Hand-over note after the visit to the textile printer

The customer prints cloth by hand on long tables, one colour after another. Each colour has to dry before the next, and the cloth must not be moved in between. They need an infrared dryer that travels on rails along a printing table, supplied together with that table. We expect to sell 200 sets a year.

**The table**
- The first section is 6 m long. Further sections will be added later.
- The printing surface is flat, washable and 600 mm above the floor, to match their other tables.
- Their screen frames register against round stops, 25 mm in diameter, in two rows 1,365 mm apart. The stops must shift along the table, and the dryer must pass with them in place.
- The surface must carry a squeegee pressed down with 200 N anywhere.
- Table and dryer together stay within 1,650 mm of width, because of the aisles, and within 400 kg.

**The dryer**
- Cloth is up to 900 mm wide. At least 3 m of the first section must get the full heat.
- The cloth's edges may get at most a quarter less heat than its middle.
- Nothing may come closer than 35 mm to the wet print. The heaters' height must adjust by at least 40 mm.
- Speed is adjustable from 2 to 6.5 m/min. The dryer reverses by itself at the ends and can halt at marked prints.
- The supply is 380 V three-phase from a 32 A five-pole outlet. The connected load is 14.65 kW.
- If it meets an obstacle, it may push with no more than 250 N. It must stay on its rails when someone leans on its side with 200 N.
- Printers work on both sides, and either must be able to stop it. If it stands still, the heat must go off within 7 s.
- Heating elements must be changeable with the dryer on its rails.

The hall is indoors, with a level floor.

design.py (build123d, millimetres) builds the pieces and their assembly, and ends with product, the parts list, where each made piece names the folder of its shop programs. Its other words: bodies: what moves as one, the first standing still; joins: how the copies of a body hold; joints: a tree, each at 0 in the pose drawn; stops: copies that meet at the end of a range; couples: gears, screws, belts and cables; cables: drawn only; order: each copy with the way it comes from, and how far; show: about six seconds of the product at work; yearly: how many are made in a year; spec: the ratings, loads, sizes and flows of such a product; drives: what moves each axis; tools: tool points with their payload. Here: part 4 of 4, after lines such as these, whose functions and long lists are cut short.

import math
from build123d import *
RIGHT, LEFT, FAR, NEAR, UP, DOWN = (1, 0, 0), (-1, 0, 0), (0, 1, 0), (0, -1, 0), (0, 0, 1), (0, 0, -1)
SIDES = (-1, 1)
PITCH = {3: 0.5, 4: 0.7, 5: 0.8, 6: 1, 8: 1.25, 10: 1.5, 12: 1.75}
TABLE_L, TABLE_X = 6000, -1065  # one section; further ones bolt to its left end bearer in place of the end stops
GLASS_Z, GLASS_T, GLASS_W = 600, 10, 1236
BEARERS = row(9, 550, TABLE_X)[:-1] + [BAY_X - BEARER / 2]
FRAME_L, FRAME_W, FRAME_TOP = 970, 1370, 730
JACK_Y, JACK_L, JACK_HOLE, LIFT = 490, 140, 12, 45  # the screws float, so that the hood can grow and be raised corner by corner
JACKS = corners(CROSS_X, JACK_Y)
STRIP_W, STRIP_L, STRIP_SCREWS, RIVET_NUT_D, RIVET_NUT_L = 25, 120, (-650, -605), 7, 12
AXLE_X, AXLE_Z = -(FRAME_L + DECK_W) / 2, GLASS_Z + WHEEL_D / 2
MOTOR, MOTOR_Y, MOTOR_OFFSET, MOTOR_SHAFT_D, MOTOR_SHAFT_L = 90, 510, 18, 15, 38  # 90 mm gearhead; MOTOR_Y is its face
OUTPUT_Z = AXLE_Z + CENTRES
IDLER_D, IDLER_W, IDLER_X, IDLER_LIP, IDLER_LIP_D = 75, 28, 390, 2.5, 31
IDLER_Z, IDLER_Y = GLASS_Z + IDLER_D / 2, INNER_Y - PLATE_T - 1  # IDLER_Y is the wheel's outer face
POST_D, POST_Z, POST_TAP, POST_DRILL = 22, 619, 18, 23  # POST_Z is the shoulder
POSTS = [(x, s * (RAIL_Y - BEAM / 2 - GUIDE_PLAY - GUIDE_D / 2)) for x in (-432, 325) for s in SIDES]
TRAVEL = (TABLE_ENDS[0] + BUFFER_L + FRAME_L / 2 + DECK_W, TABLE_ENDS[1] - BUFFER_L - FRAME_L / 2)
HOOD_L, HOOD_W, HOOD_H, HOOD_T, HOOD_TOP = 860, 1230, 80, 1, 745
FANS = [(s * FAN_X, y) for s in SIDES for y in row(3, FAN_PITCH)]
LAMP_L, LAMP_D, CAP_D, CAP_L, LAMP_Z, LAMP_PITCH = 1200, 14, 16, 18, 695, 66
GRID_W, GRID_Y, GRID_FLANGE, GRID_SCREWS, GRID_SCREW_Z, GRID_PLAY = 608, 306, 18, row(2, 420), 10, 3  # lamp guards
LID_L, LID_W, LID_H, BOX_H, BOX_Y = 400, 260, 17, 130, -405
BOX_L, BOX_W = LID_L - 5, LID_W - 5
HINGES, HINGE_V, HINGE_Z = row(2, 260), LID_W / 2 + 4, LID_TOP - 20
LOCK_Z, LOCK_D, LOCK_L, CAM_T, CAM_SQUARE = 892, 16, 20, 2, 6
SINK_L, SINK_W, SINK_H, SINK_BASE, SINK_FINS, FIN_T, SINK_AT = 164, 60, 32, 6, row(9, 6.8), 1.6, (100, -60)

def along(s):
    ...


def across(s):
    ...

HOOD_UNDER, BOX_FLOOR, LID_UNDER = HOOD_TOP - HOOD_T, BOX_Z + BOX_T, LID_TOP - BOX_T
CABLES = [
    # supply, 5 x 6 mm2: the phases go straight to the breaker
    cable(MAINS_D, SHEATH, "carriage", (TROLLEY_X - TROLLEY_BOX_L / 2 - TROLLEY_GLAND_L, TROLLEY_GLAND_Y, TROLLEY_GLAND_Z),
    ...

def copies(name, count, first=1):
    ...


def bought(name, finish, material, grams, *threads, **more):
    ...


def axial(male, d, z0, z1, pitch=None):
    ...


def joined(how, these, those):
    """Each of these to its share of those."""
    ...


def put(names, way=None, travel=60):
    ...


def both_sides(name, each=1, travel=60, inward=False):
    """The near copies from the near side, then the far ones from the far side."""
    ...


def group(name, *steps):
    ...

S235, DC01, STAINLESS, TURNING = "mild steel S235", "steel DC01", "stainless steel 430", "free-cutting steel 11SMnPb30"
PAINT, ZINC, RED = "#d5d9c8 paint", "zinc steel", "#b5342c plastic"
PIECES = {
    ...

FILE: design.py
    "Fuse block": bought("fuse block, 12 screw-cap holders with 5 x 20 ceramic fuses 250 V 8 A, three 40 A feed bars", "black plastic", "PA6 V0", 150),
    "Run capacitor": bought("run capacitor 6 uF 450 V", "black plastic", "PBT-GF30 V0", 50),
    "Solid-state relay": bought("solid-state relay 380 V 40 A, input 24 V", "black plastic", "PBT-GF30 V0", 100),
    "Earth lug": bought("ring terminal M5, earth", "brass", "copper", 0.5),
    **{name: bought("weld stud M5 x 12", "steel", S235, 2, axial(True, 5, 1, 12)) for name in ("Welded earth stud", "Clamp stud")},
    "Rivet nut": bought("flush knurled rivet nut M5", ZINC, "steel", 2, axial(False, 5, 5, RIVET_NUT_L)),
    "Case screw": bought("hexagon head tapping screw ISO 1479 4.2 x 9.5", ZINC, "steel", 1.5, axial(True, 4.2, 0, -9.5, -1.4)),
    **{name: {"bought": size} for size, names in {
        "ISO4032 M12": ["Foot nut"], "ISO4032 M5": ["Earth nut"], "ISO4032 M4": ["Cut-out nut"],
        "ISO4035 M10": ["Jam nut"], "ISO4035 M12x1": ["Sensor nut"], "ISO7040 M10": ["Keep nut"], "ISO7040 M8": ["Flange nut", "End nut"],
        "ISO7040 M6": ["Hanger nut"], "ISO7040 M5": ["Clamp nut", "Mains clamp nut"], "ISO10511 M4": ["Tie nut"], "ISO10511 M3": ["Hinge nut"],
        "ISO4017 M6x20": ["Hanger bolt", "Wheel bolt"], "ISO4017 M8x50": ["End bolt"], "ISO4762 M8x20": ["Post screw"], "ISO7089 M8": ["End washer", "Post washer", "Flange washer"],
        "ISO4017 M8x16": ["Axle bolt"], "ISO4017 M8x25": ["Flange bolt"], "ISO4017 M10x140": ["Height screw"],
        "ISO4762 M8x30": ["Register screw"], "ISO4762 M6x16": ["Motor screw"], "ISO4762 M5x16": ["Strip screw"],
        "ISO4026 M5x8": ["Set screw", "Coupling screw"], "ISO4026 M5x5": ["Bearing set screw"],
        "ISO7380 M8x12": ["Flag screw"], "ISO7380 M6x12": ["Deck screw", "Leg screw"], "ISO7380 M5x16": ["Mains clamp screw"], "ISO7045 M3x14": ["Box fan screw"],
        "ISO7045 M3x6": ["Connector screw", "Board screw"], "ISO7045 M4x6": ["Clip screw"], "ISO7045 M4x12": ["Spacer screw", "Relay screw", "Tie screw"],
        "ISO7045 M4x8": ["Station screw", "Tongue screw", "Plate screw", "Panel screw"], "ISO7045 M4x40": ["Sink screw"], "ISO7045 M4x45": ["Fan screw"],
        "TAPPING 4.2x9.5": ["Rail screw", "Bar screw", "Anchor screw", "Guard screw"], "ISO7089 M6": ["Motor washer", "Hanger washer"], "ISO7089 M10": ["Thrust washer"],
        "CLINCH M3": ["Box fan nut"], "CLINCH M4": ["Fan nut", "Station nut", "Clip nut", "Panel nut"], "CLINCH M6": ["Deck nut"],
        "STUD M3x8": ["Hinge stud"], "STUD M4x6": ["Plate stud"], "STUD M4x10": ["Guard pin", "Spacer stud"], "STUD M5x12": ["Earth stud"],
        "STANDOFF M3x8": ["Board post"], "MAGNET 6x3": ["Wheel magnet"], "ISO4035 M8x1": ["Wheel sensor nut"],
    }.items() for name in names},
}


def several(**counts):
    """Copies by piece: several(Fan_nut=2) gives Fan nut-1 and Fan nut-2."""
    return [copy for name, count in counts.items() for copy in copies(name.replace("_", " "), count)]


BODIES = {
    "table": ["Table beam-1"],
    "carriage": ["Welded earth stud-2", "Earth lug-4", "Earth nut-4", "Sensor cable clamp-1", "Clamp stud-3", "Clamp nut-3", *several(
        Side_beam=2, Cross_member=2, Tube_cap=4, Drive_deck=1, Bearing_plate=2, Idler_bracket=2, Guide_post=4,
        Guide_inner_ring=4, Post_circlip=4, Stub_axle=2, Axle_bolt=2, Idler_inner_ring=4, Axle_circlip=2, Flange_bearing=2, Flange_washer=4, Flange_bolt=4, Flange_nut=4,
        Chain=1, Motor_bracket=1, Deck_nut=4, Deck_screw=4, Gearhead=1, Motor=1, Motor_cowl=1, Motor_washer=4, Motor_screw=4, Chain_case=1, Case_screw=6,
        Sensor_strip=2, Strip_screw=4, Sensor_shelf=1, Limit_sensor=2, Position_sensor=1, Sensor_nut=6, Collector_arm=1, Collector_hanger=1, Collector=1,
        Guide_lug=4, Post_washer=4, Post_screw=4, Wheel_sensor=1, Wheel_sensor_nut=1, Mains_cable_clamp=2, Mains_clamp_screw=2, Mains_clamp_nut=2,
        Hanger_washer=2, Hanger_bolt=2, Hanger_nut=2, Chain_pan=1, Rivet_nut=4, Thrust_washer=4)],
    "drive axle": several(Half_shaft=2, Shaft_key=3, Wheel_key=2, Flange_inner_ring=2, Bearing_set_screw=2, Drive_hub=2, Drive_tyre=2, Wheel_washer=2,
                          Wheel_bolt=2, Shaft_coupling=1, Coupling_screw=2, Axle_sprocket=1, Set_screw=1),
    "motor output": ["Output shaft-1", "Output key-1", "Torque limiter-1", "Motor sprocket-1", "Set screw-2"],
    **{f"idler {k}": [f"Idler hub-{k}", f"Idler tyre-{k}", f"Hub circlip-{k}", *copies("Idler outer ring", 2, 2 * k - 1), *magnets]
       for k, magnets in ((1, copies("Wheel magnet", 2)), (2, []))},
    **{f"guide roller {k}": [f"Guide outer ring-{k}"] for k in range(1, 5)},
    **{f"height screw {k}": [f"Height screw-{k}", f"Jam nut-{k}", f"Jam nut-{k + 4}", f"Keep nut-{k}"] for k in range(1, 5)},
    "hood": [*copies("Thermal cut-out", 2), *copies("Cut-out nut", 2), *copies("Solid-state relay", 3), *several(
        Hood=1, Hood_ear=4, Ear_nut=4, Stiffener=4, Spacer=12, Reflector=2, Lamp_rail=2, Spacer_screw=12, Spring_clip=24, Clip_screw=24, Lamp=12,
        Ceramic_connector=12, Connector_screw=12, Lamp_guard=2, Guard_screw=4, Fan=6, Finger_guard=6, Fan_screw=20, Fan_nut=20, Station_base=1,
        Station_cover=1, Station_button=3, Station_screw=2, Box_leg=4, Leg_screw=8, Control_box=1, Conduit=1, Conduit_bush=2, Box_cable_clamp=1,
        Ear_knee=4, Spacer_stud=12, Reflector_washer=6, Plate_stud=4, Terminal_rail=1, Rail_end_clamp=4, Fuse_block=1,
        Clip_nut=24, Guard_pin=4, Tie_screw=4, Tie_nut=4, Station_nut=2, Clamp_stud=1, Clamp_nut=1, Panel_nut=11,
        Hinge_leaf=2, Hinge_stud=4, Hinge_nut=4, Lock_case=1, Lock_nut=1, Box_fan=1, Box_fan_screw=4, Box_fan_nut=4,
        Floor_gland=6, Floor_gland_nut=6, Back_gland=2, Back_gland_nut=2, Mains_gland=1, Mains_gland_nut=1, Plate_post=4, Mounting_plate=1, Plate_screw=4,
        DIN_rail=1, Panel_screw=9, Terminal_block=1, Breaker=1, Contactor=1, Control_breaker=1, Relay=3, Speed_controller=1, Power_supply=1,
        Barrier_strip=1, Run_capacitor=1, Heat_sink=1, Sink_screw=2, Relay_screw=6, Board_post=4, Control_board=1, Board_screw=4, Earth_stud=2,
        Earth_lug=2, Earth_nut=2)],
    **{f"fan {k}": [f"Fan rotor-{k}"] for k in range(1, 7)},
    "box fan": ["Box fan rotor-1"],
    "lid": ["Earth lug-3", "Earth nut-3", "Clamp stud-2", "Clamp nut-2", *copies("Hinge stud", 4, 5), *copies("Hinge nut", 4, 5), *several(
        Lid=1, Switch_housing=1, Keeper=1, Hinge_flap=2, Emergency_stop=1, Push_button=2, Heat_selector=1, Speed_knob=1, Ring_nut=5,
        Rocker_switch=10, Welded_earth_stud=1, Lid_cable_clamp=1)],
    "lock": ["Lock plug-1", "Lock tongue-1", "Tongue screw-1"],
}


def hinge(name, on, point, axis, **more):
    return {"name": name, "type": "hinge", "on": on, "moves": name, "at": point, "axis": axis, **more}


JACK_TURN = 360 * LIFT / PITCH[10]
JOINTS = [
    {"name": "travel", "type": "slide", "on": "table", "moves": "carriage", "at": (0, 0, GLASS_Z), "axis": RIGHT, "range": TRAVEL, "lifts_off": True},
    hinge("drive axle", "carriage", (AXLE_X, 0, AXLE_Z), FAR),
    hinge("motor output", "carriage", (AXLE_X, MOTOR_Y, OUTPUT_Z), FAR),
    *[hinge(f"idler {k}", "carriage", (IDLER_X, s * (IDLER_Y - IDLER_W / 2), IDLER_Z), FAR) for k, s in enumerate(SIDES, 1)],
    *[hinge(f"guide roller {k}", "carriage", (x, y, POST_Z), UP) for k, (x, y) in enumerate(POSTS, 1)],
    *[hinge(f"height screw {k}", "carriage", (x, y, FRAME_TOP), DOWN, range=(0, JACK_TURN)) for k, (x, y) in enumerate(JACKS, 1)],
    {"name": "hood height", "type": "slide", "on": "carriage", "moves": "hood", "at": (0, 0, HOOD_TOP), "axis": UP, "range": (0, LIFT)},
    *[hinge(f"fan {k}", "hood", (x, y, HOOD_TOP), DOWN) for k, (x, y) in enumerate(FANS, 1)],
    hinge("box fan", "hood", (SINK_AT[0], BOX_Y + SINK_AT[1], BOX_FLOOR), UP),
    # drawn unlocked; 90 degrees lays the hook over the keeper's toe
    hinge("lock", "hood", (0, BOX_Y - BOX_W / 2, LOCK_Z), FAR, range=(0, 90), holds_by=["Lock case-1", "Lock plug-1"]),
    hinge("lid", "hood", (0, BOX_Y + HINGE_V, HINGE_Z), LEFT, range=(0, 100), holds_by=["Hinge leaf-1", "Hinge flap-1"]),
]

TABLE_BEAMS, SIDE_BEAMS, END_PLATES = ["Table beam-1", "Feed beam-1"], copies("Side beam", 2), copies("Bearing plate", 2)
ALL_BEARERS = ["End bearer-1", *copies("Bearer", len(BEARERS)), "End bearer-2"]
# Wheel and axle bolts, set screws, and the motor, deck, post, fan and tongue screws take thread locker, which is not listed
JOINS = [
    # table frame: MIG welds
    *[[bearer, beam, "weld"] for bearer in ALL_BEARERS + ["Under bearer-1"] for beam in TABLE_BEAMS],
    *joined("weld", copies("Leg", 10), TABLE_BEAMS * 5), *joined("weld", copies("Leg", 10), copies("Cross tie", 5)),
    *joined("weld", copies("Leg", 10), copies("Long tie", 2) * 5), *joined("weld", copies("Leg", 10), copies("Foot plate", 10)),
    ["Welded earth stud-3", "Leg-10", "weld"],
    *joined("press", copies("Beam cap", 4), TABLE_BEAMS * 2), *joined("press", copies("Round cap", 4), copies("Long tie", 2) * 2),
    *joined("press", copies("Bearer cap", 2), ["Under bearer-1"]), ["Bar cap-1", "Conductor bar-1", "press"],
    # the glass is bedded in glazing sealant on primed rubber strips
    *joined("glue", copies("Bedding strip", 10), ALL_BEARERS[:-1]),
    *[[pane, f"Bedding strip-{k}", "glue"] for pane, strips in (("Long pane-1", range(1, 6)), ("Short pane-1", range(5, 8)), ("End pane-1", range(7, 11))) for k in strips],
    # carriage frame: MIG welds
    *[[beam, member, "weld"] for beam in SIDE_BEAMS for member in copies("Cross member", 2)],
    *joined("weld", END_PLATES + ["Drive deck-1"], ["Cross member-1"]), *joined("weld", END_PLATES, ["Drive deck-1"]),
    *joined("weld", copies("Idler bracket", 2), SIDE_BEAMS), *joined("weld", copies("Guide lug", 4), SIDE_BEAMS * 2), ["Sensor shelf-1", "Side beam-1", "weld"],
    *joined("press", copies("Tube cap", 4), copies("Cross member", 2)), *joined("press", copies("Deck nut", 4), ["Drive deck-1"]),
    *joined("weld", ["Collector arm-1", "Welded earth stud-2"], ["Side beam-2"]), *joined("crimp", copies("Rivet nut", 4), copies("Cross member", 2)),
    ["Clamp stud-3", "Cross member-2", "weld"],
    # wheels and rollers
    *joined("overmould", several(Drive_tyre=2, Idler_tyre=2), several(Drive_hub=2, Idler_hub=2)),
    *joined("press", copies("Guide inner ring", 4), copies("Guide post", 4)),
    *joined("press", copies("Idler outer ring", 4), copies("Idler hub", 2)), *joined("glue", copies("Wheel magnet", 2), ["Idler hub-1"]),
    *joined("snap", several(Post_circlip=4, Axle_circlip=2, Hub_circlip=2), several(Guide_post=4, Stub_axle=2, Idler_hub=2)),
    *joined("weld", several(Hood_ear=4, Stiffener=4), ["Hood-1"]), *joined("weld", copies("Ear nut", 4), copies("Hood ear", 4)),
    *joined("weld", copies("Ear knee", 4), ["Hood-1"]), *joined("weld", copies("Ear knee", 4), ["Stiffener-1", "Stiffener-3"] * 2),
    *joined("press", several(Spacer_stud=12, Fan_nut=20, Station_nut=2, Guard_pin=4, Earth_stud=1), ["Hood-1"]),
    *joined("press", copies("Clip nut", 24), copies("Lamp rail", 2)), *joined("clamp", copies("Spring clip", 24), copies("Lamp", 12) * 2),
    # control box: TIG tacks and spot welds, clinched fasteners
    *joined("weld", several(Conduit=1, Clamp_stud=1), ["Control box-1"]),
    *joined("weld", several(Switch_housing=1, Keeper=1, Welded_earth_stud=1) + ["Clamp stud-2"], ["Lid-1"]),
    *joined("press", several(Plate_stud=4, Hinge_stud=4, Box_fan_nut=4) + ["Earth stud-2"], ["Control box-1"]),
    *joined("press", several(Board_post=4, Panel_nut=11), ["Mounting plate-1"]), *joined("press", copies("Hinge stud", 4, 5), ["Lid-1"]),
    *joined("glue", copies("Conduit bush", 2), ["Conduit-1"]),
    *joined("snap", copies("Rocker switch", 10), ["Switch housing-1"]),
    *joined("snap", SWITCHGEAR := several(Breaker=1, Contactor=1, Control_breaker=1, Relay=3, Speed_controller=1, Power_supply=1, Rail_end_clamp=2), ["DIN rail-1"]),
    *joined("snap", TERMINALS := ["Terminal block-1", *copies("Rail end clamp", 2, 3)], ["Terminal rail-1"]),
]

TABLE_STEPS = [
    put("Table beam-1"), put(ALL_BEARERS, FAR), put("Feed beam-1", FAR), put(copies("Leg", 10) + ["Under bearer-1"], DOWN),
    put(copies("Cross tie", 5), RIGHT), put(copies("Long tie", 2), UP), put(copies("Foot plate", 10), DOWN), put("Welded earth stud-3", RIGHT),
    *[step for k in range(1, 11) for step in (group(f"foot {k}", put(f"Levelling foot-{k}"), put(f"Foot nut-{k}", UP)), put(f"@foot {k}", DOWN))],
    put(copies("Bedding strip", 10), UP), put(copies("Rail", 2), UP), put(copies("Rail screw", 14), UP), put(copies("Slot nut", 12), RIGHT, TABLE_L),
    put(copies("End stop", 4), UP),
    *[put(copies(name, 4, first), along(s * way)) for first, s in zip((1, 5), SIDES)
      for name, way in (("End sleeve", -1), ("End bolt", 1), ("End washer", -1), ("End nut", -1))],
    put(copies("Buffer", 2), RIGHT), put(copies("Buffer", 2, 3), LEFT), *both_sides("Bearer cap"),
    put(several(Beam_cap=2, Round_cap=2), LEFT), put(copies("Beam cap", 2, 3) + copies("Round cap", 2, 3), RIGHT),
    put(several(Long_pane=1, Short_pane=1, End_pane=1), UP, 200),
    put(several(Register_stop=8, Sensor_flag=2), UP), put(several(Register_screw=8, Flag_screw=4), UP, 90),
    group("bar", put("Conductor bar-1"), put(["Collector-1", *copies("Bar hanger", 7)], LEFT, TABLE_L), put("Bar cap-1", LEFT), put("Anchor screw-1", UP)),
    put("@bar", FAR), put(copies("Bar screw", 14), FAR), put("Earth lug-5", RIGHT), put("Earth nut-5", RIGHT),
]
FRAME_STEPS = [
    put("Cross member-1"), put(SIDE_BEAMS, RIGHT), put("Cross member-2", RIGHT), put("Clamp stud-3", LEFT),
    group("deck", put("Drive deck-1"), put(copies("Deck nut", 4), DOWN, 130)), put("@deck", LEFT), put(END_PLATES, LEFT, 200),
    put(several(Idler_bracket=2, Guide_lug=4), DOWN), put("Sensor shelf-1", NEAR), put(["Collector arm-1", "Welded earth stud-2"], UP),
    put(copies("Rivet nut", 4), UP), put(["Tube cap-1", "Tube cap-3"], NEAR), put(["Tube cap-2", "Tube cap-4"], FAR),
    *[step for k in range(1, 5) for step in (
        group(f"guide {k}", put(f"Guide post-{k}"), put([f"Guide inner ring-{k}", f"Guide outer ring-{k}"], DOWN),
              put(f"Post circlip-{k}", DOWN)),
        put(f"@guide {k}", DOWN))],
    put(copies("Post washer", 4), UP), put(copies("Post screw", 4), UP, 80),
    *[step for k, s in enumerate(SIDES, 1) for step in (
        group(f"idler {k}", put(f"Idler hub-{k}"), put(f"Idler tyre-{k}", across(-s)), *([put(copies("Wheel magnet", 2), NEAR)] if s < 0 else []),
              *[put([f"Idler inner ring-{j}", f"Idler outer ring-{j}"], across(-s)) for j in (2 * k - 1, 2 * k)],
              put(f"Hub circlip-{k}", across(-s)), put(f"Stub axle-{k}", across(s)), put(f"Axle circlip-{k}", across(-s))),
        put(f"@idler {k}", across(-s)), put(f"Axle bolt-{k}", across(s)))],
    put("Wheel sensor-1", NEAR), put("Wheel sensor nut-1", NEAR), put("Sensor cable clamp-1", LEFT), put("Clamp nut-3", LEFT),
    group("shaft", put("Half shaft-2"), put(copies("Shaft key", 2, 2), UP), put("Axle sprocket-1", FAR, 160), put("Shaft coupling-1", NEAR),
          group("near half", put("Half shaft-1"), put("Shaft key-1", UP)), put("@near half", NEAR), put(several(Set_screw=1, Coupling_screw=2), UP)),
    put("@shaft", DOWN, 90),
    *[put([f"Flange bearing-{k}", f"Flange inner ring-{k}"], across(s), 100) for k, s in enumerate(SIDES, 1)],
    *both_sides("Flange washer", 2), *both_sides("Flange bolt", 2), *both_sides("Flange nut", 2, 25, inward=True),
    put(several(Wheel_key=2, Bearing_set_screw=2), UP),
    *[step for k, s in enumerate(SIDES, 1) for step in (
        group(f"wheel {k}", put(f"Drive hub-{k}"), put(f"Drive tyre-{k}", across(s))), put(f"@wheel {k}", across(s), 80))],
    *both_sides("Wheel washer"), *both_sides("Wheel bolt"),
    put("Motor bracket-1", UP), put(copies("Deck screw", 4), UP), put(["Gearhead-1", "Motor-1", "Motor cowl-1", "Output shaft-1"], NEAR, 110),
    put(copies("Motor washer", 4), FAR), put(copies("Motor screw", 4), FAR), put("Output key-1", UP),
    put(["Torque limiter-1", "Motor sprocket-1"], FAR), put("Set screw-2", UP),
    {"put": ["Chain-1"], "in_place": "threaded"}, put("Chain case-1", UP, 150), put(copies("Case screw", 2), LEFT), put(copies("Case screw", 2, 3), RIGHT),
    put("Chain pan-1", DOWN), put(copies("Case screw", 2, 5), LEFT),
    put(copies("Sensor strip", 2) + ["Earth lug-4"], UP), put(copies("Strip screw", 4) + ["Earth nut-4"], UP),
    *[step for k, name in enumerate(several(Limit_sensor=2, Position_sensor=1), 1) for step in (
        group(f"sensor {k}", put(name), put(f"Sensor nut-{k}", UP)), put(f"@sensor {k}", UP))],
    put(copies("Sensor nut", 3, 4), DOWN), put(copies("Thrust washer", 4), UP),
]
PANEL_STEPS = [
    put("Mounting plate-1"), put(several(Board_post=4, Panel_nut=11), DOWN),
    put(several(DIN_rail=1, Terminal_rail=1, Barrier_strip=1, Fuse_block=1, Run_capacitor=1, Control_board=1), UP),
    put(several(Panel_screw=9, Board_screw=4), UP),
]
BOX_STEPS = [
    put("Control box-1"), put(several(Plate_stud=4, Box_fan_nut=4) + ["Earth stud-2"], DOWN), put("Conduit-1", DOWN),
    put(copies("Hinge stud", 4), NEAR), put("Clamp stud-1", RIGHT), put(copies("Plate post", 4), UP, 150),
    put(copies("Floor gland", 6), DOWN), put(copies("Floor gland nut", 6) + ["Earth lug-2"], UP, 150), put("Earth nut-2", UP, 150),
    put("Conduit bush-1", DOWN), put("Conduit bush-2", UP, 150),
]
LID_STEPS = [
    put("Lid-1"), put("Switch housing-1", UP), put(copies("Hinge stud", 4, 5), NEAR, 20), put(["Keeper-1", "Welded earth stud-1", "Clamp stud-2"], DOWN),
    put(several(Emergency_stop=1, Push_button=2, Heat_selector=1, Speed_knob=1, Rocker_switch=10), UP), put(copies("Ring nut", 5) + ["Earth lug-3"], DOWN),
    put(["Earth nut-3", "Lid cable clamp-1"], DOWN), put("Clamp nut-2", DOWN),
]
HOOD_STEPS = [
    put("Hood-1"), put(several(Spacer_stud=12, Earth_stud=1), UP), put(several(Fan_nut=20, Station_nut=2), DOWN, 100),
    *[step for k, knees in ((1, (1, 3)), (3, (2, 4))) for step in (
        group(f"stiffener {k}", put(f"Stiffener-{k}"), put([f"Ear knee-{j}" for j in knees], DOWN)), put(f"@stiffener {k}", DOWN, 100))],
    put(["Stiffener-2", "Stiffener-4"], DOWN, 100), put(copies("Hood ear", 4), UP), put(copies("Ear nut", 4), UP),
    put(copies("Guard pin", 4), RIGHT), put(copies("Spacer", 12), DOWN, 100), put("Earth lug-1", DOWN, 100), put("Earth nut-1", DOWN, 100),
    put(copies("Box leg", 4), UP), put(several(Station_base=1, Station_cover=1, Station_button=3), UP), put(copies("Leg screw", 4), DOWN, 100),
    put(copies("Station screw", 2), UP, 90),
    *[step for k in (1, 2) for step in (
        group(f"reflector {k}", put(f"Reflector-{k}"), put(copies("Ceramic connector", 12)[k - 1::2] + [f"Thermal cut-out-{k}"], UP),
              put(copies("Connector screw", 12)[k - 1::2] + [f"Cut-out nut-{k}"], DOWN)), put(f"@reflector {k}", DOWN, 100),
        group(f"lamp rail {k}", put(f"Lamp rail-{k}"), put(copies("Clip nut", 12, 12 * k - 11), UP)), put(f"@lamp rail {k}", DOWN))],
    put(copies("Reflector washer", 6), DOWN),
    put(copies("Spacer screw", 12), DOWN, 70), put(copies("Spring clip", 24), DOWN), put(copies("Clip screw", 24), DOWN), put(copies("Lamp", 12), DOWN),
    {"put": copies("Lamp guard", 2), "turn": {"at": (GRID_PLAY - HOOD_L / 2, 0, HOOD_TOP - HOOD_H + GRID_FLANGE), "axis": FAR, "angle": 1.5},
     "path": [(12, 0, 0), (0, 0, -30)]},
    put(copies("Guard screw", 4), RIGHT),
    *[group(f"fan unit {k}", put([f"Fan-{k}", f"Fan rotor-{k}"]), put(f"Finger guard-{k}", UP),
            *([put(copies("Tie screw", 2, tie), UP), put(copies("Tie nut", 2, tie), DOWN, 15)] if tie else [])) for k, tie in enumerate((1, 0, 0, 3, 0, 0), 1)],
    *[put(f"@fan unit {k}", UP) for k in range(1, 7)], put(copies("Fan screw", 20), UP),
    put(copies("Height screw", 4), UP, 100), put(copies("Jam nut", 4), DOWN, 90), put(copies("Jam nut", 4, 5), DOWN, 90),
    group("box", *BOX_STEPS), put("@box", UP, 80), put(copies("Leg screw", 4, 5), UP, 150),
    group("panel", *PANEL_STEPS), put("@panel", UP, 150), put(copies("Plate screw", 4), UP, 150),
    put(["Box fan-1", "Box fan rotor-1"], UP, 150), put(copies("Box fan screw", 4), UP, 150),
    group("sink", put("Heat sink-1"), put(copies("Solid-state relay", 3), UP), put(copies("Relay screw", 6), UP)),
    put("@sink", UP, 150), put(copies("Sink screw", 2), UP, 150),
    put(several(Back_gland=2, Mains_gland=1), FAR), put(several(Back_gland_nut=2, Mains_gland_nut=1), NEAR, 20), put(SWITCHGEAR + TERMINALS, UP, 130),
    put("Box cable clamp-1", RIGHT), put("Clamp nut-1", RIGHT),
    put(["Lock case-1", "Lock plug-1"], NEAR), put("Lock nut-1", FAR, 30), put("Lock tongue-1", FAR, 20), put("Tongue screw-1", FAR, 20),
    group("lid", *LID_STEPS), put("@lid", UP), *[put([f"Hinge leaf-{k}", f"Hinge flap-{k}"], FAR) for k in (1, 2)], put(copies("Hinge nut", 8), FAR),
]

product = {
    "name": "Rail-riding infrared dryer on its screen printing table",
    "yearly": 200,
    "pieces": PIECES,
    "bodies": BODIES,
    "joins": JOINS,
    "joints": JOINTS,
    "stops": [{"joint": "travel", "at": TRAVEL[0], "between": ["Drive deck-1", "Buffer-1"]},
              {"joint": "travel", "at": TRAVEL[1], "between": ["Cross member-2", "Buffer-3"]},
              {"joint": "hood height", "at": 0, "between": ["Hood ear-1", "Jam nut-1"]},
              {"joint": "hood height", "at": LIFT, "between": ["Ear nut-1", "Height screw-1"]},
              {"joint": "lid", "at": 0, "between": ["Lid-1", "Control box-1"]}],
    "couples": [{"follows": "drive axle", "drive": "travel", "between": ["Rail-1", "Drive tyre-1"], "friction": True},
                {"follows": "motor output", "drive": "drive axle", "between": ["Motor sprocket-1", "Axle sprocket-1"], "belt": "Chain-1"},
                *[{"follows": f"idler {k}", "drive": "travel", "between": [f"Rail-{k}", f"Idler tyre-{k}"], "friction": True} for k in (1, 2)],
                # nothing links the four screws: a spanner gives each the same turns, one after another
                *[{"follows": f"height screw {k}", "drive": "hood height", "ratio": 360 / PITCH[10], "between": [f"Height screw-{k}", f"Ear nut-{k}"]} for k in range(1, 5)]],
    # 1400 rpm / 75 on 125 mm wheels gives 122 mm/s (7.3 m/min); running and starting take 50 N.
    # The torque limiter slips at 12.5 N m, or 200 N at the tyres whatever their grip, which guards the gearhead's 20 N m.
    "drives": [{"joint": "travel", "by": ["Gearhead-1", "Output shaft-1"], "rated": 200, "peak": 200, "speed": 122},
               {"joint": "box fan", "by": ["Box fan-1", "Box fan rotor-1"], "rated": 0.002, "peak": 0.003, "speed": 27000},
               *[{"joint": f"fan {k}", "by": [f"Fan-{k}", f"Fan rotor-{k}"], "rated": 0.015, "peak": 0.02, "speed": 15600} for k in range(1, 7)]],
    "tools": [{"on": "Hood-1", "at": (0, 0, LAMP_Z), "payload_kg": 0}],
    # Supply rails
    #   380 V three-phase, 22 A a phase, from the hall's isolator and residual-current breaker: inlet, conductor bar, collector, 5 x 6 mm2 cable, C32 breaker, contactor.
    #   220 V control, 2 A: one phase through the C4 breaker to the 24 V supply, the fan relay and the motor.
    #   24 V, 1.5 A (0.5 A drawn): rail supply to the control board, the box fan, the relay coils and the stop loop. 5 V, 20 mA: the board's regulator.
    # Loads and inputs
    #   Lamps, 12 x 5.5 A: contactor, three 40 A solid-state relays, then for each lamp an 8 A fuse, a 10 A rocker pole, the barrier strip and a braided twin wire.
    #   The solid-state relays lose 65 W; the box fan's 3.5 l/s hold their sink about 35 K above the room.
    #   Motor, 0.9 A (1.8 A at start): the contactor's auxiliary contact, speed controller, two relays that the board interlocks, run capacitor, 10 mm cable.
    #   Its tachogenerator returns in that cable.
    #   Fans, 6 x 0.1 A: third relay, one lead to each row. They run on after a stop; if they fail, the cut-outs open 60 K under the wires' rating.
    #   Two limit sensors, normally closed, the position sensor and the wheel sensor: three-core leads to plugs on the board. Buttons and far station: board inputs.
    #   Contactor coil, 0.23 A, with a freewheel diode on the board: in series with the mushroom, the far stop button, both cut-outs and two transistors.
    #   The microcontroller works one transistor. A timer chip holds the other on for 5.6 s after a start button or a pulse of the undriven wheel,
    #   and an open stop loop clears it. So a stalled, slipping, parked or stopped dryer has its contactor open, whatever the firmware or a shorted relay does.
    # Travel limits, direction interlock, heat steps and the fans' run-on lie in the board's firmware, which is not written
    "cables": CABLES,
    "order": [*TABLE_STEPS,
              group("carriage", *FRAME_STEPS, group("hood", *HOOD_STEPS), put("@hood", UP, 220), put(copies("Keep nut", 4), DOWN)),
              put("@carriage", UP, 150),
              group("hanger", put("Collector hanger-1"), put(copies("Mains cable clamp", 2), NEAR), put(copies("Mains clamp screw", 2), FAR),
                    put(copies("Mains clamp nut", 2), NEAR)),
              put("@hanger", FAR), put(copies("Hanger washer", 2), FAR), put(copies("Hanger bolt", 2), FAR), put(copies("Hanger nut", 2), NEAR, 30)],
    "show": [{"move": {"hood height": 25, "lock": 90}, "seconds": 1}, {"light": True, "seconds": 0.5},
             {"move": {"travel": -2300, **{f"fan {k}": 3600 for k in range(1, 7)}}, "seconds": 3, "steady": True},
             {"move": {"travel": 0, **{f"fan {k}": 7200 for k in range(1, 7)}}, "seconds": 3, "steady": True}],
    "spec": {"grams": 350000, "volts": 380, "watts": 14650, "hot": dict.fromkeys(copies("Lamp", 12), 600)},
}
